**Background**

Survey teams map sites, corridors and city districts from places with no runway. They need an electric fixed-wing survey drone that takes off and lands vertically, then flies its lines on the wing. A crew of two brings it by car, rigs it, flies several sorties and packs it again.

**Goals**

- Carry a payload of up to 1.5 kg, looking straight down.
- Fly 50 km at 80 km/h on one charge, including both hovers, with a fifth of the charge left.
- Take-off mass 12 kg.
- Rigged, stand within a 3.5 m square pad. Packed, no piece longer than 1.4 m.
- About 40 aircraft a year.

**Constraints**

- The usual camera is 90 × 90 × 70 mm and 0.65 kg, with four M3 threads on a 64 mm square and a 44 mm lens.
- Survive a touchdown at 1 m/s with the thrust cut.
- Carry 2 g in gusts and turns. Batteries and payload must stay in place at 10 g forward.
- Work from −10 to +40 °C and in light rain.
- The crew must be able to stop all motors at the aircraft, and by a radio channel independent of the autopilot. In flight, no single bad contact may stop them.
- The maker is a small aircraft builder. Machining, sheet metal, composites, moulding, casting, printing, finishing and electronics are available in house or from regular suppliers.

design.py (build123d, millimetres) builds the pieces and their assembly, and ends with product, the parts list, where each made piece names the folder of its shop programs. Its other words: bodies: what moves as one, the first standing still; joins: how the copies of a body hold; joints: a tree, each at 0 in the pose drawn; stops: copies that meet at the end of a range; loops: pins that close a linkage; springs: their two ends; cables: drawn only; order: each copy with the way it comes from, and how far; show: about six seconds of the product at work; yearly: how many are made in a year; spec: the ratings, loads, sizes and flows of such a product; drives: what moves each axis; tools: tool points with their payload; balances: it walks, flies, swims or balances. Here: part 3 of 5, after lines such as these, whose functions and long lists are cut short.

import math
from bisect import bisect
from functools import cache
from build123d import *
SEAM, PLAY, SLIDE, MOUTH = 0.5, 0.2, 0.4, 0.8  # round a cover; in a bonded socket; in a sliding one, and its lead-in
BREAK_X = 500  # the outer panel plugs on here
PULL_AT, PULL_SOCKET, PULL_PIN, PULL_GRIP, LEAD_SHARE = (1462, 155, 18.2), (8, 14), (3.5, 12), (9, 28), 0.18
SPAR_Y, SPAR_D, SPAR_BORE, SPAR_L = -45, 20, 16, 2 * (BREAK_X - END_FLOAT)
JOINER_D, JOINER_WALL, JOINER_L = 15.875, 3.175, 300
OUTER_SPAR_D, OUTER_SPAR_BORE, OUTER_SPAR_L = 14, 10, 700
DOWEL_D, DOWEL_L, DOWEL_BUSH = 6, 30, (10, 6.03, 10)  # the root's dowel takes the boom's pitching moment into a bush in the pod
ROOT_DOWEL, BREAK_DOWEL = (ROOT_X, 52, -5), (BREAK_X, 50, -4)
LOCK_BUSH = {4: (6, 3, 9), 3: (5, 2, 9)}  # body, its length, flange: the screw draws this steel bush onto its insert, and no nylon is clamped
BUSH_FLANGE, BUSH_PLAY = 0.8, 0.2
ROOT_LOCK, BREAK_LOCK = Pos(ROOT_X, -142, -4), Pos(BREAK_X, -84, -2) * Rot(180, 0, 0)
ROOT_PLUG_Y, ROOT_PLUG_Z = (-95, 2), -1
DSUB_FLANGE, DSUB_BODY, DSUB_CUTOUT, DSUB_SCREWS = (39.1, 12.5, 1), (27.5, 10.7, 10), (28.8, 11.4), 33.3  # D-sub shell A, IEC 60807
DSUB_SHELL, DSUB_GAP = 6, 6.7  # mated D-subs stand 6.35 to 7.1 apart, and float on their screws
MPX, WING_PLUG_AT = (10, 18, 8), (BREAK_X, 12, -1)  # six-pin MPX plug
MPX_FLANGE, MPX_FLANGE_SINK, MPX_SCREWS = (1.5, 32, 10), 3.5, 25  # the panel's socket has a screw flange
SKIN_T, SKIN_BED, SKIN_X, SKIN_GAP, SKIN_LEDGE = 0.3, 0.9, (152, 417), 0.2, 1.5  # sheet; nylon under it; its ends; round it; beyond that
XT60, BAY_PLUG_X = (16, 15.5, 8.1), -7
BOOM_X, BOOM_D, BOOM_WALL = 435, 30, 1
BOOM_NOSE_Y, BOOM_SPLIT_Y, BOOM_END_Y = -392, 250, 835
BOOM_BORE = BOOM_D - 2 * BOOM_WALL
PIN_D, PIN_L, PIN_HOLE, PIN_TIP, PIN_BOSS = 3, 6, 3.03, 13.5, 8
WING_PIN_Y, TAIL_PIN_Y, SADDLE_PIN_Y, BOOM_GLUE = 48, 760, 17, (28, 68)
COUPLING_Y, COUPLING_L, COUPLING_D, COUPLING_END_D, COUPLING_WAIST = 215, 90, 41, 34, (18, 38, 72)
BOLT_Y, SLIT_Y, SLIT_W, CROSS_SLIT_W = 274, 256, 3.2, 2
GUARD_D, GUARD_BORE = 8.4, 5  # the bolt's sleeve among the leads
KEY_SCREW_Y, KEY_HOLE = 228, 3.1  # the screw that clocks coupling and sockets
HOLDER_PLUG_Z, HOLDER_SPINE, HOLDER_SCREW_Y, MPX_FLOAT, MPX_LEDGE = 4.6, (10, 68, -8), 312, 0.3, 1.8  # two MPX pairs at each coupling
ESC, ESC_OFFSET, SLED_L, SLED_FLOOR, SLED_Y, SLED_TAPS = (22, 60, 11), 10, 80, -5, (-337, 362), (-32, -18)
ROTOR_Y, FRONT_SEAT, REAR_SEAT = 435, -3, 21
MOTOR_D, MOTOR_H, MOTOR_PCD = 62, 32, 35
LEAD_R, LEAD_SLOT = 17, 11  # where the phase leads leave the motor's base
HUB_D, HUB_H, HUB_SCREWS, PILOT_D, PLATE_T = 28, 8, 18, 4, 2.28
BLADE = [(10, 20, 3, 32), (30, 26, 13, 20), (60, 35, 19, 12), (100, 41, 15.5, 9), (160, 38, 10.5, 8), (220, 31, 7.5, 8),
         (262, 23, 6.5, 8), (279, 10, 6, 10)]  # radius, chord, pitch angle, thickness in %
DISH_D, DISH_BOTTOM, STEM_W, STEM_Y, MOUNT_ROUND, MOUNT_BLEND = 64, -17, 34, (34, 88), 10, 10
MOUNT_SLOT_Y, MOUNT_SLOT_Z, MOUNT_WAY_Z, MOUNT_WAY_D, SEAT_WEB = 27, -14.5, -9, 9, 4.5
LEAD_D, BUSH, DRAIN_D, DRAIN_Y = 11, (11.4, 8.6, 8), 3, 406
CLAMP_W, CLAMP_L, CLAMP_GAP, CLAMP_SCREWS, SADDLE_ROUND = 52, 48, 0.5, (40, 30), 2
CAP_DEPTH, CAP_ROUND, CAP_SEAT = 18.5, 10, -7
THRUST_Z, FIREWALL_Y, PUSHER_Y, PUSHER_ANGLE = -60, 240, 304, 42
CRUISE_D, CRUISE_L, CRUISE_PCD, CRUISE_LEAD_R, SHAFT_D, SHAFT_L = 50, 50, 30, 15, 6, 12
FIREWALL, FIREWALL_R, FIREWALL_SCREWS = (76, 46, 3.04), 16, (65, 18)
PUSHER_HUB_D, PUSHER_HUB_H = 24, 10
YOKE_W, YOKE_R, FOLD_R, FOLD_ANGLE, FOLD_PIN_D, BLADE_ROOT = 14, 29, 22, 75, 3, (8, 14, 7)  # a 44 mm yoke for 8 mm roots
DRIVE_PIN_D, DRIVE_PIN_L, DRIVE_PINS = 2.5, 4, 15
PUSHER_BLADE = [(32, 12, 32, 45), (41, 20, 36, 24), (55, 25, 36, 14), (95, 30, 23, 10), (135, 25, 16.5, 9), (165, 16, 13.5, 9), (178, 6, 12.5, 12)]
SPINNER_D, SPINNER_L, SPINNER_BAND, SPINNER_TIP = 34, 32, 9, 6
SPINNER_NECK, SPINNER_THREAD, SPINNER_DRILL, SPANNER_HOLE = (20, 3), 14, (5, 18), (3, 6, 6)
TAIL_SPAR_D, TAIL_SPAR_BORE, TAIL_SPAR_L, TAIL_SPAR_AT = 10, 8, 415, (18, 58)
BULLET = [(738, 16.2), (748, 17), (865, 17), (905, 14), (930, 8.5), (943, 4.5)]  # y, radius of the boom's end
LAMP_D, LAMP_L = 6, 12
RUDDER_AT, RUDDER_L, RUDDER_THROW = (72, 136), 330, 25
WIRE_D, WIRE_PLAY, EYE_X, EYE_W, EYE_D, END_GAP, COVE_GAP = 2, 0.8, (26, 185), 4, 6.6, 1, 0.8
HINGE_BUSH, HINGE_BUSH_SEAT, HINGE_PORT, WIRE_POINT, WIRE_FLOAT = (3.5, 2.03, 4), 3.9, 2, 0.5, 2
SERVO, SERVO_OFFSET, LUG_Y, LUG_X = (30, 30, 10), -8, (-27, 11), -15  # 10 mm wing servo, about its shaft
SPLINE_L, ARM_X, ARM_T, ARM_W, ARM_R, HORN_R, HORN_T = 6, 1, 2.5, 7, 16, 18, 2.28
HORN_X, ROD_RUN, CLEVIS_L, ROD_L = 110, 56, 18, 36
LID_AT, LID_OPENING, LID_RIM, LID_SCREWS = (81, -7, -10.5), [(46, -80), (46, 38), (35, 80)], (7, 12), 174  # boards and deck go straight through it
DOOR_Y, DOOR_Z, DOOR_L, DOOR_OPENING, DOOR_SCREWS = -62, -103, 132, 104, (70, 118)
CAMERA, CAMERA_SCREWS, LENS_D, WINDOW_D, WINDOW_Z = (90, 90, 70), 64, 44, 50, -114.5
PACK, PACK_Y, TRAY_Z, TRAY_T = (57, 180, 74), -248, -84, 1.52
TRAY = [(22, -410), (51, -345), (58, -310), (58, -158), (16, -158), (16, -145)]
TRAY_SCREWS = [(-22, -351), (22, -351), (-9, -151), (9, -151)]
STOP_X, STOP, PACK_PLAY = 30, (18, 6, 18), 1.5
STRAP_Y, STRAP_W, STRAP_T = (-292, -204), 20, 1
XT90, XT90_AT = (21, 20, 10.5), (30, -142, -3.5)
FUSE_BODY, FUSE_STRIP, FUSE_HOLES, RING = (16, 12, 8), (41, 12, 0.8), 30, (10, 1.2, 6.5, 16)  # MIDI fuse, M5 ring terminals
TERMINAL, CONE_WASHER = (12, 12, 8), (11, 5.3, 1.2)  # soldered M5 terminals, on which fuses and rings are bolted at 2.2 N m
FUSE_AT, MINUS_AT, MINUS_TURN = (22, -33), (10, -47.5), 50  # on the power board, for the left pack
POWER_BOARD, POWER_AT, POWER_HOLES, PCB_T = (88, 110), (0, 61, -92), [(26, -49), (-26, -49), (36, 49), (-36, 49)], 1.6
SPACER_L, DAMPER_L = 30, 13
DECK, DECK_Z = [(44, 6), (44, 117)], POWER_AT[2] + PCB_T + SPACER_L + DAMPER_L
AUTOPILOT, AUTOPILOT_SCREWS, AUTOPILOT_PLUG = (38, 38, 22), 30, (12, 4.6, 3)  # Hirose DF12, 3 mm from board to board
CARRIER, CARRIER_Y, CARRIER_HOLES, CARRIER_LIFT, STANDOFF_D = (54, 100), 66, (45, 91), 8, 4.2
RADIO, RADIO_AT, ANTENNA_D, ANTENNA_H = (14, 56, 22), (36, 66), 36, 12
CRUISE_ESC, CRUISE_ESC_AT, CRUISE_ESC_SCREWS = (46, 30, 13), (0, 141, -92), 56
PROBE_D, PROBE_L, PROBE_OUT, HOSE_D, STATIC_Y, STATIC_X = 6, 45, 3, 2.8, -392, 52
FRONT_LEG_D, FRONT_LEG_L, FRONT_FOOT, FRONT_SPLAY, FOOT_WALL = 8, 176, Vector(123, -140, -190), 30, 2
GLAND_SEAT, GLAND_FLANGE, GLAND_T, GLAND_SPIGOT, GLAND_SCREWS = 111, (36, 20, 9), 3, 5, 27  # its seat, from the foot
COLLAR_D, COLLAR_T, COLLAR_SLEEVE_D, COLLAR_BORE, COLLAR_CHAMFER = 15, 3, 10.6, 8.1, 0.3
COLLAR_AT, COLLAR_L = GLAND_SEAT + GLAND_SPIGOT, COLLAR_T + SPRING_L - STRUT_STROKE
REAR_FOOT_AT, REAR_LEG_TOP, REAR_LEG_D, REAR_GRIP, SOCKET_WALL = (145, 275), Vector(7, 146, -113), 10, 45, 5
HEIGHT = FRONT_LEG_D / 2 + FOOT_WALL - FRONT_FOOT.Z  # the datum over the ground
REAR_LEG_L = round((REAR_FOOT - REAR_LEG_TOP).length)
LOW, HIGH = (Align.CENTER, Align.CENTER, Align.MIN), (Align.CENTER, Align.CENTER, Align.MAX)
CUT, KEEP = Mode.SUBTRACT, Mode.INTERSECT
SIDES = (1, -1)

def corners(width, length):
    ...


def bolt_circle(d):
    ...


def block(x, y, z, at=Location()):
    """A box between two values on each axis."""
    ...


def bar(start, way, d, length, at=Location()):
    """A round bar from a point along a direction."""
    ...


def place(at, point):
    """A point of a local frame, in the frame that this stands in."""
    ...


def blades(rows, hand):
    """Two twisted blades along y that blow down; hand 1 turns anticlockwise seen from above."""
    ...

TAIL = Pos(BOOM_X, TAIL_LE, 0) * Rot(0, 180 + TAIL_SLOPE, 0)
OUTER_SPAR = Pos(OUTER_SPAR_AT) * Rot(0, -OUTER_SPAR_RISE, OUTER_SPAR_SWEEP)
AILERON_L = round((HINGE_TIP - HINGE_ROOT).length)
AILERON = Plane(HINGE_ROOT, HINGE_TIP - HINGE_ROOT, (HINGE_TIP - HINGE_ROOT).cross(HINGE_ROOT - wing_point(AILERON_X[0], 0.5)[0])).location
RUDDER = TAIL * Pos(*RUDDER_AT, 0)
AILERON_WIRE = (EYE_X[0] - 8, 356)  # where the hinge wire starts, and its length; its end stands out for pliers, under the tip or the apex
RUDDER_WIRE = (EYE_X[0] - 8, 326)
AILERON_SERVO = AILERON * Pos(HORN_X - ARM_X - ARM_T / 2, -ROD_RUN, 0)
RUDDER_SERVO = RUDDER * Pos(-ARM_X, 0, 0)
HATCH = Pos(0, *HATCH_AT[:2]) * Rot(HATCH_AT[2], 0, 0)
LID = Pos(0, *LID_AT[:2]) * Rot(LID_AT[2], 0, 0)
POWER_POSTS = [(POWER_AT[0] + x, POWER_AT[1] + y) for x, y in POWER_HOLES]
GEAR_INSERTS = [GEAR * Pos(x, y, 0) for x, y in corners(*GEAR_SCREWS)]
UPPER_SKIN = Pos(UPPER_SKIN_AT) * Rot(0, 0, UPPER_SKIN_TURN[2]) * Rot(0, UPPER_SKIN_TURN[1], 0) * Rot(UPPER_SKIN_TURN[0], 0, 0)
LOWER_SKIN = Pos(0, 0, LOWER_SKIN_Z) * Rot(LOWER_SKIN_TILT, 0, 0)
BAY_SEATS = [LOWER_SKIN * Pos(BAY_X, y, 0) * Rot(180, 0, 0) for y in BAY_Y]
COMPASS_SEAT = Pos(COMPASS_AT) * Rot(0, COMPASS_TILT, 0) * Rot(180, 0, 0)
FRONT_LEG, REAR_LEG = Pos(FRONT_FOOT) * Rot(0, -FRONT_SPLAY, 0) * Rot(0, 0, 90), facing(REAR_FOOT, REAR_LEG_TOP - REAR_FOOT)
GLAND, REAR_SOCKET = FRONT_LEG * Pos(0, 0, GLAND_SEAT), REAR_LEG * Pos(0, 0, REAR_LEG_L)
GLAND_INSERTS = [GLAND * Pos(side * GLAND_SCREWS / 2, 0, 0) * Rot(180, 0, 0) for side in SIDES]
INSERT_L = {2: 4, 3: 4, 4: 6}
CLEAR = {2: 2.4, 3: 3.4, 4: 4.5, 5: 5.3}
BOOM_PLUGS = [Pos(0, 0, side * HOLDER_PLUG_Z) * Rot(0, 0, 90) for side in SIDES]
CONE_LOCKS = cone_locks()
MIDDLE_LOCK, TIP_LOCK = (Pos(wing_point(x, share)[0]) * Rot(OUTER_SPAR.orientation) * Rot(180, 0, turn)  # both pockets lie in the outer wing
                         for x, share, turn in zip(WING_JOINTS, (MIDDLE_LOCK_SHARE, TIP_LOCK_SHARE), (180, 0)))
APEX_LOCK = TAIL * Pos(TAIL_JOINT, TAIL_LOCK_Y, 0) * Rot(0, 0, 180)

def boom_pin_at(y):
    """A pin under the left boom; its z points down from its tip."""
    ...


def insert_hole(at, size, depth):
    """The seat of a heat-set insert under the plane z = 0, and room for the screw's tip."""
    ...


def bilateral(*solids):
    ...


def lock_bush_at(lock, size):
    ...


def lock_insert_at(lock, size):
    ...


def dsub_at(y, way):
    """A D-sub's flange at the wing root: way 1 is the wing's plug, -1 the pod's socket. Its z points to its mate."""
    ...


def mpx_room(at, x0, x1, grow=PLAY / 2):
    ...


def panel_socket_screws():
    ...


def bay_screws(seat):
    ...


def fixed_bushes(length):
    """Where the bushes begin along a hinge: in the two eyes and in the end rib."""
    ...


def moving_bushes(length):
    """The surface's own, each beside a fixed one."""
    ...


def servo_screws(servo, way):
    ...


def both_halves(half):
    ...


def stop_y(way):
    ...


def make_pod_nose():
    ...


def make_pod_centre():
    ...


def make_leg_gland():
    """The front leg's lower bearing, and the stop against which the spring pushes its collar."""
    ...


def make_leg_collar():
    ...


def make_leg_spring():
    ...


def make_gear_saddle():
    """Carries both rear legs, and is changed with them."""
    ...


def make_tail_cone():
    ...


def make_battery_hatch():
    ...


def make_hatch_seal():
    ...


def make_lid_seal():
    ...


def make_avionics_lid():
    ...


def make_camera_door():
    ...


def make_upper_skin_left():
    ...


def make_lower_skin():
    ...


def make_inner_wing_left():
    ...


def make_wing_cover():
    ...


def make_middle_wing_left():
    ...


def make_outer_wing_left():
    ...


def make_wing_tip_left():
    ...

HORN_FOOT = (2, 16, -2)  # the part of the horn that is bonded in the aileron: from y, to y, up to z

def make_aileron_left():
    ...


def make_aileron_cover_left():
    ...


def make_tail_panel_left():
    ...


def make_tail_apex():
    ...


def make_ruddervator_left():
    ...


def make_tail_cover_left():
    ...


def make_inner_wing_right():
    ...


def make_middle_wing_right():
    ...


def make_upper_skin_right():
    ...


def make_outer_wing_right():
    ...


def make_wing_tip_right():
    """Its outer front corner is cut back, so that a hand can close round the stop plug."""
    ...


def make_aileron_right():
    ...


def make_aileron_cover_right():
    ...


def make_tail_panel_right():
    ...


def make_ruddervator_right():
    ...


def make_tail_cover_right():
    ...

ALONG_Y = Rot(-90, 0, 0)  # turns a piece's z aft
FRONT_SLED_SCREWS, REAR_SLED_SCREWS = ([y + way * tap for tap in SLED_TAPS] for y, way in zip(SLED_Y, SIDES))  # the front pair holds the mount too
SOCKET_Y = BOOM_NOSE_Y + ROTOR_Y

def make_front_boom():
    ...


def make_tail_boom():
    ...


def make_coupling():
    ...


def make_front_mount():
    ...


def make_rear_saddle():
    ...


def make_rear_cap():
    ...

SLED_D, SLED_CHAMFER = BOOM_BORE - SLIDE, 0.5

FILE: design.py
def make_controller_sled():
    with BuildPart() as p:
        Cylinder(SLED_D / 2, SLED_L)
        chamfer(p.edges().filter_by(GeomType.CIRCLE), SLED_CHAMFER)
        split(bisect_by=Plane.XZ.offset(SLED_FLOOR), keep=Keep.BOTTOM)
        add([bar((0, 0, z), (0, 1, 0), 4, SLED_D) for z in SLED_TAPS], mode=CUT)  # M4
    return p.part


def holder(way, disc_l, length, screw_y, pockets):
    """A disc for two MPX halves that reaches forward (way -1) or aft (1) from the split, with a spine that is screwed to the boom."""
    width, _, top = HOLDER_SPINE
    with BuildPart() as p:
        add(bar((0, 0, 0), (0, way, 0), BOOM_BORE - SLIDE, disc_l))
        add(bar((0, way * (MPX[0] - 2), 0), (0, way, 0), BOOM_BORE - 0.1, length - MPX[0] + 2)
            & block((-width / 2, width / 2), (0, way * length), (-BOOM_D, top)))
        add(pockets, mode=CUT)
        add(insert_hole(Pos(0, screw_y - BOOM_SPLIT_Y, 0), 3, BOOM_D), mode=CUT)
    return p.part


def make_socket_holder():
    """Both sockets float in one pocket, and are bonded against its shoulder where their plugs put them."""
    wide, high = MPX[1] / 2 + MPX_FLOAT, HOLDER_PLUG_Z + MPX[2] / 2 + MPX_FLOAT
    pockets = [block((inset - wide, wide - inset), (0, -MPX[0] - beyond), (inset - high, high - inset)) for inset, beyond in ((0, 0), (MPX_LEDGE, 4))]
    return holder(-1, MPX[0] + MPX_LEDGE, BOOM_SPLIT_Y - KEY_SCREW_Y + 6, KEY_SCREW_Y, pockets)


def make_plug_holder():
    """Its sleeve spans the boom's bore, so that the coupling's bolt never meets a lead."""
    y, r = BOLT_Y - BOOM_SPLIT_Y, GUARD_D / 2
    with BuildPart() as p:
        add([bar((-BOOM_D / 2, y, 0), (1, 0, 0), GUARD_D, BOOM_D), *bilateral(block((MPX[1] / 2 + 0.5, BOOM_D), (MPX[0] - 2, y), (1 - r, r - 1)))])
        add(bar((0, 0, 0), (0, 1, 0), BOOM_BORE - SLIDE, 2 * y), mode=KEEP)
        add(holder(1, MPX[0], HOLDER_SPINE[1], HOLDER_SCREW_Y, [mpx_room(at, 0, MPX[0] + 4) for at in BOOM_PLUGS]))
        add(bar((-BOOM_D / 2, y, 0), (1, 0, 0), GUARD_BORE, BOOM_D), mode=CUT)
    return p.part


def spinner_arc():
    """The radius of the spinner's flank, and the point (r, z) where this runs into the round tip."""
    r, rise = SPINNER_D / 2, SPINNER_L - SPINNER_TIP - SPINNER_BAND
    flank = (r * r + rise * rise - SPINNER_TIP ** 2) / (2 * (r - SPINNER_TIP))
    share = SPINNER_TIP / (flank - SPINNER_TIP)
    return flank, ((flank - r) * share, SPINNER_L - SPINNER_TIP + rise * share)


def make_spinner():
    flank, blend = spinner_arc()
    neck_r, neck_l = SPINNER_NECK[0] / 2, SPINNER_NECK[1]
    with BuildPart() as p:
        with BuildSketch(Plane.XZ):
            with BuildLine():
                Polyline((0, SPINNER_L), (0, 0), (neck_r, 0), (neck_r, neck_l), (SPINNER_D / 2, neck_l), (SPINNER_D / 2, SPINNER_BAND))
                RadiusArc((SPINNER_D / 2, SPINNER_BAND), blend, -flank)
                RadiusArc(blend, (0, SPINNER_L), -SPINNER_TIP)
            make_face()
        revolve(axis=Axis.Z)
        Cylinder(SHAFT_D / 2, SPINNER_THREAD, align=LOW, mode=CUT)  # M6
        Cylinder(SPINNER_DRILL[0] / 2, SPINNER_DRILL[1], align=LOW, mode=CUT)
        add([bar((side * SPINNER_D / 2, 0, SPANNER_HOLE[2]), (-side, 0, 0), *SPANNER_HOLE[:2]) for side in SIDES], mode=CUT)
    return p.part


# ---------------------------------------------------------------- sawn and laser-cut pieces

def tube(d, bore, length):
    with BuildPart() as p:
        with BuildSketch():
            Circle(d / 2)
            if bore:
                Circle(bore / 2, mode=CUT)
        extrude(amount=length)
    return p.part


JOINER_CHAMFER = 1


def make_joiner():
    with BuildPart() as p:
        add(tube(JOINER_D, JOINER_D - 2 * JOINER_WALL, JOINER_L))
        chamfer(p.faces().sort_by(Axis.Z)[0].outer_wire().edges(), JOINER_CHAMFER)
    return p.part


def hinge_wire(length):
    with BuildPart() as p:
        add(tube(WIRE_D, 0, length))
        chamfer(p.edges().sort_by(Axis.Z)[0], WIRE_POINT)
    return p.part


def make_aileron_wire():
    return hinge_wire(AILERON_WIRE[1])


def make_ruddervator_wire():
    return hinge_wire(RUDDER_WIRE[1])


def make_rotor_plate():
    with BuildPart() as p:
        with BuildSketch():
            Circle(HUB_D / 2)
            with GridLocations(HUB_SCREWS, 1, 2, 1):
                Circle(CLEAR[3] / 2, mode=CUT)
        extrude(amount=PLATE_T)
    return p.part


def make_firewall():
    with BuildPart() as p:
        with BuildSketch():
            RectangleRounded(*FIREWALL[:2], FIREWALL_R)
            Circle(5, mode=CUT)
            with Locations(bolt_circle(CRUISE_PCD)):
                Circle(CLEAR[4] / 2, mode=CUT)
            with Locations(corners(*FIREWALL_SCREWS)):
                Circle(CLEAR[3] / 2, mode=CUT)
            with GridLocations(1, 2 * CRUISE_LEAD_R, 1, 2):  # leads below, air above
                SlotOverall(LEAD_SLOT, 6, mode=CUT)
            with GridLocations(44, 1, 2, 1):
                SlotOverall(26, 9, rotation=90, mode=CUT)
        extrude(amount=FIREWALL[2])
    return p.part


def make_battery_tray():
    with BuildPart() as p:
        with BuildSketch() as s:
            Polygon(*both_halves(TRAY), align=None)
            fillet(s.vertices(), 3)
            with Locations(TRAY_SCREWS):
                Circle(CLEAR[3] / 2, mode=CUT)
            with Locations((0, stop_y(-1))), GridLocations(2 * STOP_X, 1, 2, 1):
                Rectangle(STOP[0] + 2 * SEAM, STOP[1] + 2 * SEAM, mode=CUT)
            with Locations((0, PACK_Y)), GridLocations(54, 84, 2, 2):
                RectangleRounded(38, 58, 12, mode=CUT)
        extrude(amount=TRAY_T)
    return p.part


def make_avionics_deck():
    with BuildPart() as p:
        with BuildSketch() as s:
            Polygon(*both_halves(DECK), align=None)
            fillet(s.vertices(), 6)
            with Locations(POWER_POSTS):
                Circle(CLEAR[3] / 2, mode=CUT)
            with Locations((0, CARRIER_Y)):
                RectangleRounded(36, 56, 8, mode=CUT)
                with Locations(corners(*CARRIER_HOLES)):
                    Circle(STANDOFF_D / 2, mode=CUT)  # M3 self-clinching standoffs
        extrude(amount=TRAY_T)
    return p.part


HORN_EYE = 2.03  # reamed for the 2 mm clevis pin


def make_horn():
    fore, aft, top = HORN_FOOT
    with BuildPart() as p:
        with BuildSketch() as s:
            Polygon((fore, top), (fore, -8), (-4, 2 - HORN_R), (-4, -4 - HORN_R), (3.5, -4 - HORN_R), (aft, -6), (aft, top), align=None)
            fillet(s.vertices().filter_by(lambda v: v.Y < -10), 3)
            with Locations((0, -HORN_R)):
                Circle(HORN_EYE / 2, mode=CUT)
        extrude(amount=HORN_T / 2, both=True)
    return p.part


# ---------------------------------------------------------------- circuit boards

# Where the wires and plugs stand on each board, about its middle
# M5 terminals, left pack and right: its plus lead with the fuse, the fuse's other end, its minus lead
PACK_TERMINALS = [[(side * x, y) for x, y in ((FUSE_AT[0] + FUSE_HOLES / 2, FUSE_AT[1]), (FUSE_AT[0] - FUSE_HOLES / 2, FUSE_AT[1]), MINUS_AT)]
                  for side in SIDES]
MOTOR_SOCKETS = {"cruise": (21.5, 49, 180), "front left": (38.5, -13, -90), "rear left": (38.5, 9, -90),  # XT60: x, y, turn
                 "front right": (-38.5, -13, -90), "rear right": (-38.5, 9, -90)}
BRANCH_FUSES = {name: (x - 20, y, 0) if name == "cruise" else (math.copysign(30, x), y, turn) for name, (x, y, turn) in MOTOR_SOCKETS.items()}
XT60_PITCH, XT60_HOLE, TERMINAL_PINS, TERMINAL_HOLE, FUSE_PEG = 7.2, 4.5, 4.43, 1.85, 2.4
POWER_PADS = {name: [tuple(place(Pos(x, y) * Rot(0, 0, turn), (pole * XT60_PITCH / 2, 0, 0)))[:2] for pole in SIDES]
              for name, (x, y, turn) in MOTOR_SOCKETS.items()}
POWER_PLUGS = {"carrier": (-20.5, 48.5), "second feed": (-36.4, 26), "stop loop": (36.4, 26)}
CARRIER_PLUGS = {"front left": (16.5, -35), "nose": (-5.5, -35), "termination": (5.5, -35), "front right": (-16.5, -35),
                 "rear left": (15, -25.5), "camera": (0, -25.5), "rear right": (-15, -25.5),
                 "cruise": (16.5, 25.5), "compass": (5.5, 25.5), "power": (-13, 25.5),
                 "radio": (16.5, 35), "antenna": (0, 35), "modem": (-16.5, 35),
                 "stop plug": (0, 44.5), "second feed": (-12, 44.5)}
BOARD_R, BOARD_HOLE = 3, 3.2


def board(size, holes):
    with BuildPart() as p:
        with BuildSketch():
            RectangleRounded(*size, BOARD_R)
            with Locations(holes):
                Circle(BOARD_HOLE / 2, mode=CUT)
        extrude(amount=PCB_T)
    return p.part

def make_power_board():
    with BuildPart() as p:
        add(board(POWER_BOARD, POWER_HOLES))
        with Locations([pad for pads in POWER_PADS.values() for pad in pads]):
            Hole(XT60_HOLE / 2)
        with Locations(sum(PACK_TERMINALS, [])), GridLocations(TERMINAL_PINS, TERMINAL_PINS, 3, 3):
            Hole(TERMINAL_HOLE / 2)
        with Locations([(x, y) for x, y, _ in BRANCH_FUSES.values()]):
            Hole(FUSE_PEG / 2)
    return p.part


def make_carrier_board():
    return board(CARRIER, corners(*CARRIER_HOLES) + corners(AUTOPILOT_SCREWS, AUTOPILOT_SCREWS))


# ---------------------------------------------------------------- bought motors and propellers

BASE_T, BEARING, TEETH, POLES = 6, (6, 15, 5), 12, 14  # the outrunners' insides


def stator_sizes(d, height):
    """An outrunner's core radius, coil width, and the ends of its lamination stack."""
    core = 0.225 * d
    return core, 2 * (core + 1) * math.tan(math.pi / TEETH) - 0.5, BASE_T + 4, height - 10


def bearing_heights(height):
    return 2.5, height - 7.5 - BEARING[2]


def stator(d, height, pcd):
    core, coil, z0, z1 = stator_sizes(d, height)
    with BuildPart() as p:
        Cylinder(pcd / 2 + 6, BASE_T, align=LOW)
        Cylinder(BEARING[1] / 2 + 2, height - 7.5, align=LOW)
        with BuildSketch(Plane.XY.offset(z0)):
            Circle(d / 2 - 4)
            Circle(d / 2 - 6, mode=CUT)
            with PolarLocations(d / 2 - 5, TEETH, 180 / TEETH):
                Rectangle(4, 2, mode=CUT)
            with PolarLocations(0, TEETH):
                Rectangle(d / 2 - 5, coil / 2, align=(Align.MIN, Align.CENTER))
            Circle(core)
        extrude(amount=z1 - z0)
        Hole(BEARING[1] / 2 - 1.5)
        Cylinder(BEARING[1] / 2, bearing_heights(height)[0] + BEARING[2], align=LOW, mode=CUT)
        with Locations((0, 0, bearing_heights(height)[1])):
            Cylinder(BEARING[1] / 2, BEARING[2], align=LOW, mode=CUT)
        with Locations(bolt_circle(pcd)):
            Cylinder(2, BASE_T, align=LOW, mode=CUT)  # M4
    return p.part


def winding(d, height):
    core, coil, z0, z1 = stator_sizes(d, height)
    with BuildPart() as one:
        with BuildSketch(Plane.YZ.offset(core + 1)):
            with Locations((0, (z0 + z1) / 2)):
                RectangleRounded(coil, z1 - z0 + 5, coil / 3)
                Rectangle(coil / 2, z1 - z0, mode=CUT)
        extrude(amount=d / 2 - 8 - core)
    with BuildPart() as p:
        with BuildSketch(Plane.XY.offset(BASE_T + 1)):  # the ring that links the coils
            Circle(core + 3.5)
            Circle(core + 2, mode=CUT)
        extrude(amount=1.5)
        with PolarLocations(0, TEETH):
            add(one.part)
    return p.part


def bell(d, height, hub):
    _, _, z0, z1 = stator_sizes(d, height)
    lower, upper = bearing_heights(height)
    with BuildPart() as p:
        with Locations((0, 0, BASE_T + 1)):
            Cylinder(d / 2, height - 3 - BASE_T, align=LOW)
        chamfer(p.edges().sort_by(Axis.Z)[-1], 2)
        Cylinder(d / 2 - 1.5, height - 6, align=LOW, mode=CUT)
        with PolarLocations((d + hub) / 4 - 1.5, 6, 30):
            Cylinder((d - hub) / 4 - 3, height, align=LOW, mode=CUT)
        with BuildSketch(Plane.XY.offset(z0)):  # magnets
            with PolarLocations(d / 2 - 2.4, POLES):
                Rectangle(2.2, 0.14 * d)
        extrude(amount=z1 - z0)
        with Locations((0, 0, height - 6.5)):
            Cylinder(hub / 2, 6.5, align=LOW)
        with Locations((0, 0, lower - 1.5)):  # the shaft with its retaining ring and its shoulder
            Cylinder(BEARING[0] / 2 - 0.02, height - 6, align=LOW)
            Cylinder(4, 1.45, align=LOW)
        with Locations((0, 0, upper + BEARING[2] + 0.05)):
            Cylinder(4, 2, align=LOW)
    return p.part


def make_motor_bearing():
    bore, outside, width = BEARING
    with BuildPart() as p:
        add(tube(outside, bore, width))
        with Locations((0, 0, 0), (0, 0, width - 0.4)):
            add(tube(outside - 2.4, bore + 2.9, 0.4), mode=CUT)
    return p.part


def make_lift_stator():
    return stator(MOTOR_D, MOTOR_H, MOTOR_PCD)


def make_lift_winding():
    return winding(MOTOR_D, MOTOR_H)


def make_lift_bell():
    with BuildPart() as p:
        add(bell(MOTOR_D, MOTOR_H, HUB_D))
        with Locations((0, 0, MOTOR_H)):
            Cylinder(PILOT_D / 2, 4, align=LOW)
            with GridLocations(HUB_SCREWS, 1, 2, 1):
                Hole(1.5, 6.5)  # M3
    return p.part


def make_cruise_stator():
    return stator(CRUISE_D, CRUISE_L, CRUISE_PCD)


def make_cruise_winding():
    return winding(CRUISE_D, CRUISE_L)


PUSHER_SEAT = PUSHER_Y - PUSHER_HUB_H / 2 - FIREWALL_Y


def make_cruise_bell():
    with BuildPart() as p:
        add(bell(CRUISE_D, CRUISE_L, SPINNER_NECK[0]))
        with Locations((0, 0, CRUISE_L)):
            Cylinder(SPINNER_NECK[0] / 2, PUSHER_SEAT - CRUISE_L, align=LOW)
            Cylinder(SHAFT_D / 2, PUSHER_SEAT - CRUISE_L + PUSHER_HUB_H + SHAFT_L, align=LOW)  # M6
        with Locations((0, 0, PUSHER_SEAT)), GridLocations(DRIVE_PINS, 1, 2, 1):
            Cylinder(DRIVE_PIN_D / 2, DRIVE_PIN_L, align=LOW)
    return p.part


def lift_rotor(hand):
    with BuildPart() as p:
        Cylinder(HUB_D / 2, HUB_H)
        add(blades(BLADE, hand))
        add([bar((0, 0, side * HUB_H / 2), (0, 0, side), HUB_D + 1, 10) for side in SIDES], mode=CUT)
        Cylinder((PILOT_D + 0.05) / 2, HUB_H, mode=CUT)
        with GridLocations(HUB_SCREWS, 1, 2, 1):
            Cylinder(1.6, HUB_H, mode=CUT)
    return p.part


def make_rotor_ccw():
    return lift_rotor(1)


def make_rotor_cw():
    return lift_rotor(-1)


FOLDS = [Rot(0, 0, turn) * Pos(0, FOLD_R, 0) for turn in (0, 180)]  # the blades' pins, on the hub; each blade folds toward -z


def make_pusher_hub():
    """A yoke with two forks. A blade's root lies on the fork's lip when open, and on its sloping end when folded."""
    width, length, thick = BLADE_ROOT
    with BuildPart() as fork:
        with BuildSketch(Plane.YZ):
            Circle(thick / 2 + 0.1)
            for angle in (0, -FOLD_ANGLE / 2, -FOLD_ANGLE):
                Rectangle(length, thick, rotation=angle, align=(Align.MIN, Align.CENTER))
        extrude(amount=(width + 0.1) / 2, both=True)
        Cylinder(FOLD_PIN_D / 2, YOKE_W, rotation=(0, 90, 0), mode=CUT)
    with BuildPart() as p:
        with BuildSketch():
            Rectangle(YOKE_W, 2 * YOKE_R)
            Circle(YOKE_R, mode=KEEP)
            Circle(PUSHER_HUB_D / 2)
            Circle((SHAFT_D + 0.05) / 2, mode=CUT)
            with GridLocations(DRIVE_PINS, 1, 2, 1):
                Circle(DRIVE_PIN_D / 2 + 0.05, mode=CUT)
        extrude(amount=PUSHER_HUB_H / 2, both=True)
        add([fork.part.moved(at) for at in FOLDS], mode=CUT)
    return p.part


def make_pusher_blade():
    """About its pin."""
    width, length, thick = BLADE_ROOT
    with BuildPart() as p:
        with BuildSketch(Plane.YZ):
            SlotCenterPoint((length / 2 - thick / 4, 0), (0, 0), thick)
            Circle((FOLD_PIN_D + 0.05) / 2, mode=CUT)
        extrude(amount=width / 2, both=True)
        add(blades(PUSHER_BLADE, -1)[0].moved(FOLDS[0].inverse()))
    return p.part


# ---------------------------------------------------------------- bought servos, links and plugs

def make_servo():
    with BuildPart() as p:
        with Locations((-SERVO[0] / 2, SERVO_OFFSET, 0)):
            Box(*SERVO)
            fillet(p.edges().filter_by(Axis.X), 1)
            Box(12, LUG_Y[1] - LUG_Y[0] + 8, 2)
        with Locations([(LUG_X, y, 0) for y in LUG_Y]):
            Hole(1.1)
        add(bar((0, 0, 0), (-1, 0, 0), 5.06, SPLINE_L), mode=CUT)
    return p.part


def make_servo_arm():
    with BuildPart() as p:
        with BuildSketch(Plane.YZ.offset(ARM_X)):
            with Locations((ARM_R / 2, 0)):
                SlotCenterToCenter(ARM_R, ARM_W)
            with Locations((ARM_R, 0)):
                Circle(HORN_EYE / 2, mode=CUT)
        extrude(amount=ARM_T)
        add(bar((ARM_X, 0, 0), (-1, 0, 0), 5, ARM_X + SPLINE_L - 0.1))
    return p.part


def make_clevis():
    with BuildPart() as p:
        with BuildSketch(Plane.YZ):
            with Locations((4, 0)):
                SlotCenterToCenter(8, 5)
            Circle(1, mode=CUT)
        extrude(amount=3, both=True)
        add(bar((0, 8, 0), (0, 1, 0), 4, CLEVIS_L - 8))
        add([block((-ARM_T / 2 - 0.1, ARM_T / 2 + 0.1), (-3, 7.5), (-3, 3)), bar((0, 7, 0), (0, 1, 0), 2, CLEVIS_L)], mode=CUT)  # M2
    return p.part


def dsub(shell, socket):
    with BuildPart() as p:
        Box(*DSUB_FLANGE, align=LOW)
        Box(*DSUB_BODY, align=HIGH)
        with BuildSketch(Plane.XY.offset(DSUB_FLANGE[2])) as s:
            Trapezoid(*shell, 80)
            fillet(s.vertices(), 2)
            if not socket:
                offset(amount=-0.5, mode=CUT)
        extrude(amount=DSUB_SHELL)
        with GridLocations(DSUB_SCREWS, 1, 2, 1):
            Hole(3.05 / 2)
    return p.part


def make_root_plug():
    return dsub((27.4, 9.4), False)


def make_root_socket():
    return dsub((24, 7.9), True)


def make_mpx_socket():
    with BuildPart() as p:
        Box(*MPX, align=(Align.MAX, Align.CENTER, Align.CENTER))
        Box(6.5, MPX[1] - 2.6, MPX[2] - 2.6, align=(Align.MAX, Align.CENTER, Align.CENTER), mode=CUT)
    return p.part


def make_panel_socket():
    with BuildPart() as p:
        with Locations((-MPX_FLANGE_SINK, 0, 0)):
            Box(*MPX_FLANGE, align=(Align.MAX, Align.CENTER, Align.CENTER))
        add([mpx_room(Location(), -MPX[0], 0, 0), *(bar((0, side * MPX_SCREWS / 2, 0), (-1, 0, 0), CLEAR[2], MPX[0]) for side in SIDES)], mode=CUT)
        add(make_mpx_socket())
    return p.part


def make_bay_socket():  # XT60
    with BuildPart() as p:
        Box(*XT60, align=(Align.MAX, Align.CENTER, Align.MAX))
        add(block((-8, 0), (1 - XT60[1] / 2, XT60[1] / 2 - 1), (1 - XT60[2], -1)), mode=CUT)
    return p.part


def make_bay_plug():  # XT60
    with BuildPart() as p:
        Box(*XT60, align=(Align.MIN, Align.CENTER, Align.MAX))
        add(block((-8, 0), (0.98 - XT60[1] / 2, XT60[1] / 2 - 0.98), (0.98 - XT60[2], -0.98)))  # 0.04 tight in its socket
    return p.part


def make_mpx_plug():
    with BuildPart() as p:
        Box(*MPX, align=(Align.MIN, Align.CENTER, Align.CENTER))
        Box(6, MPX[1] - 3, MPX[2] - 3, align=(Align.MAX, Align.CENTER, Align.CENTER))
        chamfer(p.faces().sort_by(Axis.X)[0].edges(), MOUTH)
    return p.part


def make_fuse():  # MIDI
    with BuildPart() as p:
        Box(*FUSE_STRIP, align=LOW)
        with Locations((0, 0, FUSE_STRIP[2] / 2)):
            Box(*FUSE_BODY)
        with GridLocations(FUSE_HOLES, 1, 2, 1):
            Hole(CLEAR[5] / 2)
    return p.part


def make_power_terminal():
    with BuildPart() as p:
        Box(*TERMINAL, align=LOW)
        Hole(2.5)  # M5
    return p.part


def make_ring_terminal():
    d, thick, barrel, reach = RING
    with BuildPart() as p:
        Cylinder(d / 2, thick, align=LOW)
        add([block((-2, 2), (1 - reach, 0), (0, thick)), bar((0, -reach, barrel / 2 + 0.2), (0, 1, 0), barrel, reach / 2)])
        add([bar((0, 0, 0), (0, 0, 1), CLEAR[5], thick), bar((0, -reach, barrel / 2 + 0.2), (0, 1, 0), barrel - 2.5, reach / 2)], mode=CUT)
    return p.part


def make_battery_socket():  # XT90
    with BuildPart() as p:
        Box(*XT90, align=(Align.CENTER, Align.MIN, Align.CENTER))
        Box(XT90[0] - 2, 10, XT90[2] - 2, align=(Align.CENTER, Align.MIN, Align.CENTER), mode=CUT)
    return p.part


def make_battery_plug():  # XT90
    with BuildPart() as p:
        Box(*XT90, align=(Align.CENTER, Align.MAX, Align.CENTER))
        Box(XT90[0] - 1.96, 10, XT90[2] - 1.96, align=(Align.CENTER, Align.MIN, Align.CENTER))  # 0.04 tight in its socket
    return p.part


# ---------------------------------------------------------------- bought equipment

def case(size, radius=2):
    with BuildPart() as p:
        Box(*size, align=LOW)
        fillet(p.edges().filter_by(Axis.Z), radius)
    return p.part


def finned(size):
    """A case with a heat sink on top."""
    with BuildPart() as p:
        add(case(size, 1.5))
        with Locations((0, 0, size[2])), GridLocations(3, 1, int(size[0] / 3) - 1, 1):
            Box(1.5, size[1], 2, align=HIGH, mode=CUT)
    return p.part


def make_cruise_controller():
    with BuildPart() as p:
        add(finned(CRUISE_ESC))
        Box(CRUISE_ESC_SCREWS + 8, 10, 2, align=LOW)
        with GridLocations(CRUISE_ESC_SCREWS, 1, 2, 1):
            Hole(CLEAR[3] / 2)
    return p.part


def make_autopilot():
    with BuildPart() as p:
        add(case(AUTOPILOT, 3))
        chamfer(p.edges().group_by(Axis.Z)[-1], 1.5)
        with Locations(corners(AUTOPILOT_SCREWS, AUTOPILOT_SCREWS)):
            Cylinder(1.5, 7, align=LOW, mode=CUT)  # M3
        Box(*AUTOPILOT_PLUG, align=HIGH)  # both halves of the connector
    return p.part


def make_antenna():
    with BuildPart() as p:
        Cylinder(ANTENNA_D / 2, ANTENNA_H, align=LOW)
        fillet(p.edges().sort_by(Axis.Z)[-1], 3)
    return p.part


def make_battery():
    with BuildPart() as p:
        Box(*PACK, align=LOW)
        fillet(p.edges().filter_by(Axis.Y), 4)
    return p.part


def make_strap():
    width, height = 2 * TRAY[2][0], PACK[2] + TRAY_T
    with BuildPart() as p:
        with BuildSketch(Plane.XZ) as s:
            Rectangle(width, height, align=(Align.CENTER, Align.MIN))
            fillet(s.vertices().group_by(Axis.Y)[-1], 5)
            inside = s.sketch
            offset(amount=STRAP_T)
            add(inside, mode=CUT)
        extrude(amount=STRAP_W / 2, both=True)
    return p.part


def make_camera():
    with BuildPart() as p:
        add(case(CAMERA, 10))
        chamfer(p.edges().group_by(Axis.Z)[-1], 3)
        Cylinder(LENS_D / 2, DOOR_Z - WINDOW_Z - 3, align=HIGH)
        with Locations(corners(CAMERA_SCREWS, CAMERA_SCREWS)):
            Cylinder(1.5, 8, align=LOW, mode=CUT)  # M3
    return p.part


def make_stop_socket():
    with BuildPart() as p:
        Cylinder(PULL_SOCKET[0] / 2, PULL_SOCKET[1], align=HIGH)
        Cylinder(PULL_PIN[0] / 2 - 0.02, PULL_PIN[1] + 0.5, align=HIGH, mode=CUT)  # 0.04 tight on its plug
    return p.part


def make_stop_plug():
    with BuildPart() as p:
        Cylinder(PULL_GRIP[0] / 2, PULL_GRIP[1], align=LOW)
        fillet(p.edges().sort_by(Axis.Z)[-1], 2)
        Cylinder(PULL_PIN[0] / 2, PULL_PIN[1], align=HIGH)
    return p.part


def make_probe():
    with BuildPart() as p:
        Cylinder(PROBE_D / 2, PROBE_L, align=LOW)
        fillet(p.edges().sort_by(Axis.Z)[0], 1.8)
        Hole(0.75)
    return p.part


def make_tail_lamp():
    with BuildPart() as p:
        Cylinder(LAMP_D / 2, LAMP_L, align=HIGH)
        fillet(p.edges().sort_by(Axis.Z)[-1], 2.5)
    return p.part


def foot(d, grip):
    """A cap that is so much tight on a rod of diameter d."""
    with BuildPart() as p:
        Sphere(d / 2 + FOOT_WALL, arc_size2=0, align=None)
        Cylinder(d / 2 + FOOT_WALL, 10, align=LOW)
        Cylinder((d - grip) / 2, 10, align=LOW, mode=CUT)
    return p.part


def lock_bush(size):
    body, length, flange = LOCK_BUSH[size]
    with BuildPart() as p:
        Cylinder(flange / 2, BUSH_FLANGE, align=LOW)
        Cylinder(body / 2, length, align=HIGH)
        Hole((size + BUSH_PLAY) / 2)
    return p.part


def stud_post(length, stud, depth, hexagon):
    """A spacer or rubber bobbin with an M3 stud below and an M3 hole above."""
    with BuildPart() as p:
        with BuildSketch():
            RegularPolygon(2.75, 6, major_radius=False) if hexagon else Circle(4)
        extrude(amount=length)
        Cylinder(1.5, stud, align=HIGH)
        with Locations((0, 0, length)):
            Cylinder(1.5, depth, align=HIGH, mode=CUT)
    return p.part


# ---------------------------------------------------------------- standard parts

def screw(d, length, head_d, head_h, key, dome=0):
    with BuildPart() as p:
        Cylinder(head_d / 2, head_h, align=LOW)
        if dome:
            fillet(p.edges().sort_by(Axis.Z)[-1], dome)
        Cylinder(d / 2, length, align=HIGH)
        with BuildSketch(Plane.XY.offset(head_h)):
            RegularPolygon(key / 2, 6, major_radius=False)
        extrude(amount=-0.55 * head_h, mode=CUT)
    return p.part


def cap_screw(d, length):  # ISO 4762
    return screw(d, length, *{2: (3.8, 2, 1.5), 3: (5.5, 3, 2.5), 4: (7, 4, 3), 5: (8.5, 5, 4)}[d])


def button_screw(d, length):  # ISO 7380
    return screw(d, length, *{3: (5.7, 1.65, 2, 1.4), 4: (7.6, 2.2, 2.5, 1.9)}[d])


def make_coupling_bolt():  # ISO 10642 M4x40
    with BuildPart() as p:
        Cone(2, 4.48, 2.48, align=HIGH)
        Cylinder(2, 40, align=HIGH)
        with BuildSketch():
            RegularPolygon(1.25, 6, major_radius=False)
        extrude(amount=-1.7, mode=CUT)
    return p.part


def nut(d, flats, height):
    with BuildPart() as p:
        with BuildSketch():
            RegularPolygon(flats / 2, 6, major_radius=False)
            Circle(d / 2, mode=CUT)
        extrude(amount=height)
    return p.part


def make_tapping_screw():  # 2.2 x 6.5
    with BuildPart() as p:
        Cylinder(2.1, 1.8, align=LOW)
        fillet(p.edges().sort_by(Axis.Z)[-1], 0.8)
        Cylinder(1.1, 4.75, align=HIGH)
        with Locations((0, 0, -4.75)):
            Cone(0.2, 1.1, 1.75, align=HIGH)
    return p.part


def hanging(d, bore, length):
    """An insert or a threaded rod: from z = 0 downward."""
    with BuildPart() as p:
        Cylinder(d / 2, length, align=HIGH)
        if bore:
            Hole(bore / 2)
    return p.part


# ---------------------------------------------------------------- where the copies stand

def opposite(at, flip="x"):
    """The mirror image of a place on the left side, for a piece that is symmetric across its own x, y or z."""
    plane = Plane(at)
    origin, x, z = (Vector(-v.X, v.Y, v.Z) for v in (plane.origin, plane.x_dir, plane.z_dir))
    return Plane(origin, -x if flip == "x" else x, -z if flip == "z" else z).location


def pairs(*places, flip="x"):
    """Places on the left side, followed by the same on the right."""
    return [*places, *(opposite(at, flip) for at in places)]


def on(at, spots, z=0, down=False):
    """Places at the spots (x, y) of a frame; down turns them over."""
    return [at * Pos(x, y, z) * Rot(180 * down, 0, 0) for x, y in spots]


AIR, BOOM, ALONG_X = Pos(0, 0, HEIGHT), Pos(BOOM_X, 0, 0), Rot(0, 90, 0)
FRONT_STATION, REAR_STATION = BOOM * Pos(0, -ROTOR_Y, 0), BOOM * Pos(0, ROTOR_Y, 0)
MOTORS = pairs(FRONT_STATION * Pos(0, 0, FRONT_SEAT), REAR_STATION * Pos(0, 0, REAR_SEAT) * Rot(0, 0, 180))  # left front and rear, then right
ROTORS = [at * Pos(0, 0, MOTOR_H + HUB_H / 2) for at in MOTORS]
BUSHES = pairs(FRONT_STATION * Pos(0, SOCKET_Y, MOUNT_WAY_Z) * ALONG_Y, REAR_STATION * Pos(0, -LEAD_R, REAR_SEAT))
CRUISE = Pos(0, FIREWALL_Y, THRUST_Z) * ALONG_Y
FIREWALL_FACE = CRUISE * Pos(0, 0, -FIREWALL[2])
SLEDS = pairs(*(BOOM * Pos(0, y, (SLED_D - BOOM_BORE) / 2) * Rot(0, 0, turn) for y, turn in zip(SLED_Y, (0, 180))))
SPLITS, COUPLINGS = (pairs(BOOM * Pos(0, y, 0)) for y in (BOOM_SPLIT_Y, COUPLING_Y))
ROOT_PLUGS, ROOT_SOCKETS = (pairs(*(dsub_at(y, way) for y in ROOT_PLUG_Y)) for way in (1, -1))
WING_LOCKS = pairs(ROOT_LOCK, BREAK_LOCK, flip="y")
SMALL_LOCKS = pairs(TIP_LOCK, APEX_LOCK, flip="y") + CONE_LOCKS + pairs(MIDDLE_LOCK, flip="y")
LOCK_SEATS, TONGUE_SEATS = [lock_bush_at(at, 4) for at in WING_LOCKS], [lock_bush_at(at, 3) for at in SMALL_LOCKS]
ON_INSERT, ON_FLANGE = Pos(0, 0, LOCK_BUSH[4][1]), Pos(0, 0, BUSH_FLANGE)
HINGE_BUSHES = pairs(*(frame * Pos(x, 0, 0) * ALONG_X for frame, length in ((AILERON, AILERON_L), (RUDDER, RUDDER_L))
                       for x in fixed_bushes(length) + moving_bushes(length)))
BOOM_PINS = pairs(boom_pin_at(WING_PIN_Y), boom_pin_at(TAIL_PIN_Y), REAR_STATION * Pos(0, SADDLE_PIN_Y, PIN_TIP))
COVER_SEATS = [*pairs(*BAY_SEATS), COMPASS_SEAT]
BAY_PLUGS = pairs(*(seat * Pos(BAY_PLUG_X, 0, 0) for seat in BAY_SEATS), flip="y")
SERVO_SCREWS = pairs(*servo_screws(AILERON_SERVO, -1), *servo_screws(RUDDER_SERVO, 1))
PUSHROD = AILERON * Pos(HORN_X, -ROD_RUN, -ARM_R) * Rot(-math.degrees(math.atan2(HORN_R - ARM_R, ROD_RUN)), 0, 0)
ROD_SPAN = math.hypot(ROD_RUN, HORN_R - ARM_R)
CLEVISES = pairs(PUSHROD, PUSHROD * Pos(0, ROD_SPAN, 0) * Rot(0, 0, 180))
LID_SPOTS, DOOR_SPOTS = [(0, side * LID_SCREWS / 2) for side in SIDES], corners(*DOOR_SCREWS)
ESC_SPOTS, DSUB_SPOTS = ([(side * apart / 2, 0) for side in SIDES] for apart in (CRUISE_ESC_SCREWS, DSUB_SCREWS))
FLAT = Location()
PULL = opposite(Pos(PULL_AT) * ALONG_X)  # the stop plug's seat; its z points outboard
TRAY_TOP, DECK_TOP = Pos(0, 0, TRAY_Z), Pos(0, 0, DECK_Z + TRAY_T)
PUSHER = Pos(0, PUSHER_Y, THRUST_Z) * Rot(0, PUSHER_ANGLE, 0) * Rot(90, 0, 0)
CARRIER_SEAT = Pos(0, CARRIER_Y, DECK_Z + CARRIER_LIFT)
AUTOPILOT_SPOTS = corners(AUTOPILOT_SCREWS, AUTOPILOT_SCREWS)
TERMINAL_TOP = Pos(POWER_AT) * Pos(0, 0, PCB_T + TERMINAL[2])
PLUS_RING = TERMINAL_TOP * Pos(*PACK_TERMINALS[0][0], FUSE_STRIP[2])
MINUS_RING = TERMINAL_TOP * Pos(MINUS_AT) * Rot(0, 0, MINUS_TURN)
FUSE_WASHERS = pairs(PLUS_RING * Pos(0, 0, RING[1]), TERMINAL_TOP * Pos(*PACK_TERMINALS[0][1], FUSE_STRIP[2]), MINUS_RING * Pos(0, 0, RING[1]))


def put(piece, places):
    return [AIR * at * piece for at in places]


if __name__ == "__main__":
    insert2, insert3, insert4 = (hanging(d + 1, d, length) for d, length in INSERT_L.items())
    m3x6, m3x8, m4x10, bearing = cap_screw(3, 6), cap_screw(3, 8), cap_screw(4, 10), make_motor_bearing()
    button3x6, button3x8, mpx_socket, mpx_plug = button_screw(3, 6), button_screw(3, 8), make_mpx_socket(), make_mpx_plug()
    bush3, bush4, tapping_screw = lock_bush(3), lock_bush(4), make_tapping_screw()
    assembly = Compound(children=[
        AIR * make_pod_centre(),  # Pod centre-1
        AIR * make_pod_nose(),  # Pod nose-1
        AIR * make_tail_cone(),  # Tail cone-1
        AIR * make_battery_hatch(),  # Battery hatch-1
        AIR * HATCH * make_hatch_seal(),  # Hatch seal-1
        AIR * make_avionics_lid(),  # Avionics lid-1
        AIR * LID * make_lid_seal(),  # Lid seal-1
        AIR * make_camera_door(),  # Camera door-1
        *put(tube(FRONT_LEG_D, 0, FRONT_LEG_L), pairs(FRONT_LEG)),  # Front leg
        *put(foot(FRONT_LEG_D, 0.4), pairs(FRONT_LEG)),  # Foot
        *put(make_leg_collar(), pairs(FRONT_LEG * Pos(0, 0, COLLAR_AT))),  # Leg collar
        *put(make_leg_spring(), pairs(FRONT_LEG * Pos(0, 0, COLLAR_AT + COLLAR_T))),  # Leg spring
        *put(make_leg_gland(), pairs(GLAND)),  # Leg gland
        *put(insert3, pairs(*GLAND_INSERTS)),  # Leg insert
        *put(button3x8, pairs(*(at * Pos(0, 0, GLAND_T) for at in GLAND_INSERTS))),  # Leg screw
        AIR * make_gear_saddle(),  # Gear saddle-1
        *put(tube(REAR_LEG_D, 0, REAR_LEG_L), pairs(REAR_LEG)),  # Rear leg
        *put(foot(REAR_LEG_D, 0.4), pairs(REAR_LEG)),  # Rear foot
        *put(insert4, GEAR_INSERTS),  # Gear insert
        *put(bush4, [at * ON_INSERT for at in GEAR_INSERTS]),  # Gear bush
        *put(m4x10, [at * ON_INSERT * ON_FLANGE for at in GEAR_INSERTS]),  # Gear screw
        AIR * make_inner_wing_left(),  # Inner wing left-1
        AIR * make_inner_wing_right(),  # Inner wing right-1
        AIR * UPPER_SKIN * make_upper_skin_left(),  # Upper skin left-1
        AIR * opposite(UPPER_SKIN) * make_upper_skin_right(),  # Upper skin right-1
        *put(make_lower_skin(), [LOWER_SKIN, opposite(LOWER_SKIN * Pos(0, 0, SKIN_T), "z")]),  # Lower skin
        *put(make_wing_cover(), COVER_SEATS),  # Wing cover
        *put(tapping_screw, [at for seat in COVER_SEATS for at in bay_screws(seat)]),  # Cover screw
        *put(make_bay_socket(), BAY_PLUGS),  # Bay socket
        *put(make_bay_plug(), BAY_PLUGS),  # Bay plug
        AIR * make_middle_wing_left(),  # Middle wing left-1
        AIR * make_middle_wing_right(),  # Middle wing right-1
        AIR * make_outer_wing_left(),  # Outer wing left-1
        AIR * make_outer_wing_right(),  # Outer wing right-1
        AIR * make_wing_tip_left(),  # Wing tip left-1
        AIR * make_wing_tip_right(),  # Wing tip right-1
        AIR * make_aileron_left(),  # Aileron left-1
        AIR * make_aileron_right(),  # Aileron right-1
        AIR * make_aileron_cover_left(),  # Aileron cover left-1
        AIR * make_aileron_cover_right(),  # Aileron cover right-1
        AIR * make_tail_panel_left(),  # Tail panel left-1
        AIR * make_tail_panel_right(),  # Tail panel right-1
        AIR * make_tail_apex(),  # Tail apex-1
        AIR * make_ruddervator_left(),  # Ruddervator left-1
        AIR * make_ruddervator_right(),  # Ruddervator right-1
        AIR * make_tail_cover_left(),  # Tail cover left-1
        AIR * make_tail_cover_right(),  # Tail cover right-1
        AIR * Pos(-SPAR_L / 2, SPAR_Y, 0) * ALONG_X * tube(SPAR_D, SPAR_BORE, SPAR_L),  # Cross tube-1
        *put(tube(OUTER_SPAR_D, OUTER_SPAR_BORE, OUTER_SPAR_L), pairs(OUTER_SPAR * ALONG_X)),  # Outer spar
        *put(tube(TAIL_SPAR_D, TAIL_SPAR_BORE, TAIL_SPAR_L), pairs(TAIL * Pos(*TAIL_SPAR_AT, 0) * ALONG_X)),  # Tail spar
        *put(make_joiner(), pairs(Pos(BREAK_X - JOINER_L / 2, SPAR_Y, 0) * ALONG_X)),  # Joiner
        *put(tube(DOWEL_D, 0, DOWEL_L), pairs(*(Pos(at) * ALONG_X * Pos(0, 0, -DOWEL_L / 2) for at in (ROOT_DOWEL, BREAK_DOWEL)))),  # Wing dowel
        *put(tube(*DOWEL_BUSH), pairs(Pos(ROOT_DOWEL) * ALONG_X * Pos(0, 0, -DOWEL_BUSH[2]))),  # Dowel bush
        *put(insert4, [lock_insert_at(at, 4) for at in WING_LOCKS]),  # Lock insert
        *put(bush4, LOCK_SEATS),  # Lock bush
        *put(m4x10, [at * ON_FLANGE for at in LOCK_SEATS]),  # Lock screw
        *put(insert3, [lock_insert_at(at, 3) for at in SMALL_LOCKS]),  # Tongue insert
        *put(bush3, TONGUE_SEATS),  # Tongue bush
        *put(button3x8, [at * ON_FLANGE for at in TONGUE_SEATS]),  # Tongue screw
        *put(make_front_boom(), pairs(BOOM)),  # Front boom
        *put(make_tail_boom(), pairs(BOOM)),  # Tail boom
        *put(tube(PIN_D, 0, PIN_L), BOOM_PINS),  # Boom pin
        *put(make_coupling(), [at * ALONG_Y for at in COUPLINGS]),  # Coupling

        *put(make_coupling_bolt(), [at * Pos(COUPLING_D / 2 - 0.32, BOLT_Y - COUPLING_Y, 0) * ALONG_X for at in COUPLINGS]),  # Coupling bolt
        *put(make_front_mount(), pairs(FRONT_STATION)),  # Front mount
        *put(button_screw(4, 10), pairs(*on(BOOM, [(0, y) for y in FRONT_SLED_SCREWS], DISH_BOTTOM, True))),  # Mount screw
        *put(make_rear_saddle(), pairs(REAR_STATION)),  # Rear saddle
        *put(make_rear_cap(), pairs(REAR_STATION)),  # Rear cap
        *put(hanging(*BUSH), BUSHES),  # Lead bush
        *put(cap_screw(4, 20), pairs(*on(REAR_STATION, corners(*CLAMP_SCREWS), CAP_SEAT, True))),  # Clamp screw
        *put(make_lift_stator(), MOTORS),  # Lift stator
        *put(make_lift_winding(), MOTORS),  # Lift winding
        *put(bearing, [at * Pos(0, 0, z) for at in MOTORS for z in bearing_heights(MOTOR_H)]),  # Lift bearing
        *put(make_lift_bell(), MOTORS),  # Lift bell
        *put(m4x10, [spot for at in MOTORS for spot in on(at, bolt_circle(MOTOR_PCD), -SEAT_WEB, True)]),  # Motor screw
        *put(make_rotor_ccw(), [ROTORS[0], ROTORS[3]]),  # Rotor ccw
        *put(make_rotor_cw(), [ROTORS[1], ROTORS[2]]),  # Rotor cw
        *put(make_rotor_plate(), [at * Pos(0, 0, HUB_H / 2) for at in ROTORS]),  # Rotor plate
        *put(button_screw(3, 16), [at * Pos(side * HUB_SCREWS / 2, 0, HUB_H / 2 + PLATE_T) for at in ROTORS for side in SIDES]),  # Rotor screw
        *put(make_controller_sled(), [at * ALONG_Y for at in SLEDS]),  # Controller sled
        *put(case(ESC), [at * Pos(0, ESC_OFFSET, SLED_FLOOR) for at in SLEDS]),  # Lift controller
        *put(button_screw(4, 8), pairs(*on(BOOM, [(0, y) for y in REAR_SLED_SCREWS], -BOOM_D / 2, True))),  # Sled screw
        AIR * FIREWALL_FACE * make_firewall(),  # Firewall-1
        *put(insert3, on(CRUISE, corners(*FIREWALL_SCREWS), 0, True)),  # Firewall insert
        *put(m3x8, on(FIREWALL_FACE, corners(*FIREWALL_SCREWS), 0, True)),  # Firewall screw
        AIR * CRUISE * make_cruise_stator(),  # Cruise stator-1
        AIR * CRUISE * make_cruise_winding(),  # Cruise winding-1
        *put(bearing, [CRUISE * Pos(0, 0, z) for z in bearing_heights(CRUISE_L)]),  # Cruise bearing
        AIR * CRUISE * Rot(0, 0, PUSHER_ANGLE) * make_cruise_bell(),  # Cruise bell-1
        *put(cap_screw(4, 8), on(FIREWALL_FACE, bolt_circle(CRUISE_PCD), 0, True)),  # Cruise motor screw
        AIR * PUSHER * make_pusher_hub(),  # Pusher hub-1
        *put(make_pusher_blade(), [PUSHER * at for at in FOLDS]),  # Pusher blade
        AIR * Pos(0, PUSHER_Y + PUSHER_HUB_H / 2, THRUST_Z) * ALONG_Y * make_spinner(),  # Spinner-1
        AIR * Pos(CRUISE_ESC_AT) * make_cruise_controller(),  # Cruise controller-1
        *put(insert3, on(Pos(CRUISE_ESC_AT), ESC_SPOTS)),  # Controller insert
        *put(m3x6, on(Pos(CRUISE_ESC_AT), ESC_SPOTS, 2)),  # Controller screw
        *put(make_servo(), pairs(AILERON_SERVO * Rot(180, 0, 0), RUDDER_SERVO, flip="z")),  # Servo
        *put(make_servo_arm(), pairs(AILERON_SERVO * Rot(-90, 0, 0), RUDDER_SERVO, flip="z")),  # Servo arm
        *put(insert2, [at * Pos(0, 0, -4.6) for at in SERVO_SCREWS]),  # Servo insert
        *put(cap_screw(2, 8), SERVO_SCREWS),  # Servo screw
        *put(make_aileron_wire(), pairs(AILERON * Pos(AILERON_WIRE[0], 0, 0) * ALONG_X)),  # Aileron wire
        *put(make_ruddervator_wire(), pairs(RUDDER * Pos(RUDDER_WIRE[0], 0, 0) * ALONG_X)),  # Ruddervator wire
        *put(tube(*HINGE_BUSH), HINGE_BUSHES),  # Hinge bush
        *put(make_horn(), pairs(AILERON * Plane.YZ.offset(HORN_X).location, flip="z")),  # Horn
        *put(hanging(2, 0, ROD_L), pairs(PUSHROD * Pos(0, (ROD_SPAN - ROD_L) / 2, 0) * Rot(90, 0, 0))),  # Pushrod
        *put(make_clevis(), CLEVISES),  # Clevis
        *put(nut(2, 4, 1.6), [at * Pos(0, CLEVIS_L, 0) * ALONG_Y for at in CLEVISES]),  # Clevis nut
        *put(tube(2, 0, 6), [at * Pos(-3, 0, 0) * ALONG_X for at in CLEVISES]),  # Clevis pin
        *put(make_root_plug(), ROOT_PLUGS),  # Root plug
        *put(make_root_socket(), ROOT_SOCKETS),  # Root socket
        *put(tapping_screw, [spot for at in ROOT_PLUGS + ROOT_SOCKETS for spot in on(at, DSUB_SPOTS, DSUB_FLANGE[2])]),  # Plug screw
        *put(make_panel_socket(), pairs(Pos(WING_PLUG_AT), flip="z")),  # Panel socket
        *put(tapping_screw, pairs(*panel_socket_screws())),  # Socket screw
        *put(mpx_plug, pairs(Pos(WING_PLUG_AT), flip="z")),  # Panel plug
        *put(make_socket_holder(), SPLITS),  # Socket holder
        *put(make_plug_holder(), SPLITS),  # Plug holder
        *put(mpx_socket, [split_at * at for split_at in SPLITS for at in BOOM_PLUGS]),  # Boom socket
        *put(mpx_plug, [split_at * at for split_at in SPLITS for at in BOOM_PLUGS]),  # Boom plug
        *put(insert3, pairs(*on(BOOM, [(0, HOLDER_SCREW_Y)], 0.3 - BOOM_BORE / 2, True))),  # Holder insert
        *put(button3x6, pairs(*on(BOOM, [(0, HOLDER_SCREW_Y)], -BOOM_D / 2, True))),  # Holder screw
        *put(insert3, pairs(*on(BOOM, [(0, KEY_SCREW_Y)], 0.3 - BOOM_BORE / 2, True))),  # Key insert
        *put(button3x8, pairs(*on(BOOM, [(0, KEY_SCREW_Y)], -COUPLING_END_D / 2, True))),  # Key screw
        *put(make_tail_lamp(), pairs(BOOM * Pos(0, BULLET[-1][0] + 2.5, 0) * ALONG_Y)),  # Tail lamp
        AIR * Pos(POWER_AT) * make_power_board(),  # Power board-1
        *put(insert3, on(FLAT, POWER_POSTS, POWER_AT[2])),  # Board insert
        *put(stud_post(SPACER_L, 6, 7, True), on(FLAT, POWER_POSTS, POWER_AT[2] + PCB_T)),  # Spacer
        *put(stud_post(DAMPER_L, 6, 5, False), on(FLAT, POWER_POSTS, DECK_Z - DAMPER_L)),  # Damper
        AIR * Pos(0, 0, DECK_Z) * make_avionics_deck(),  # Avionics deck-1
        *put(button3x6, on(DECK_TOP, POWER_POSTS)),  # Deck screw
        *put(tube(STANDOFF_D, 3, CARRIER_LIFT), on(CARRIER_SEAT, corners(*CARRIER_HOLES), -CARRIER_LIFT)),  # Standoff
        AIR * CARRIER_SEAT * make_carrier_board(),  # Carrier board-1
        *put(m3x6, on(CARRIER_SEAT, corners(*CARRIER_HOLES), PCB_T)),  # Carrier screw
        *put(tube(6, 3.2, AUTOPILOT_PLUG[2]), on(CARRIER_SEAT, AUTOPILOT_SPOTS, PCB_T)),  # Autopilot spacer
        AIR * CARRIER_SEAT * Pos(0, 0, PCB_T + AUTOPILOT_PLUG[2]) * make_autopilot(),  # Autopilot-1
        *put(cap_screw(3, 10), on(CARRIER_SEAT, AUTOPILOT_SPOTS, 0, True)),  # Autopilot screw
        AIR * DECK_TOP * Pos(RADIO_AT) * finned(RADIO),  # Radio-1
        AIR * DECK_TOP * Pos(-RADIO_AT[0], RADIO_AT[1]) * case(RADIO),  # Modem-1
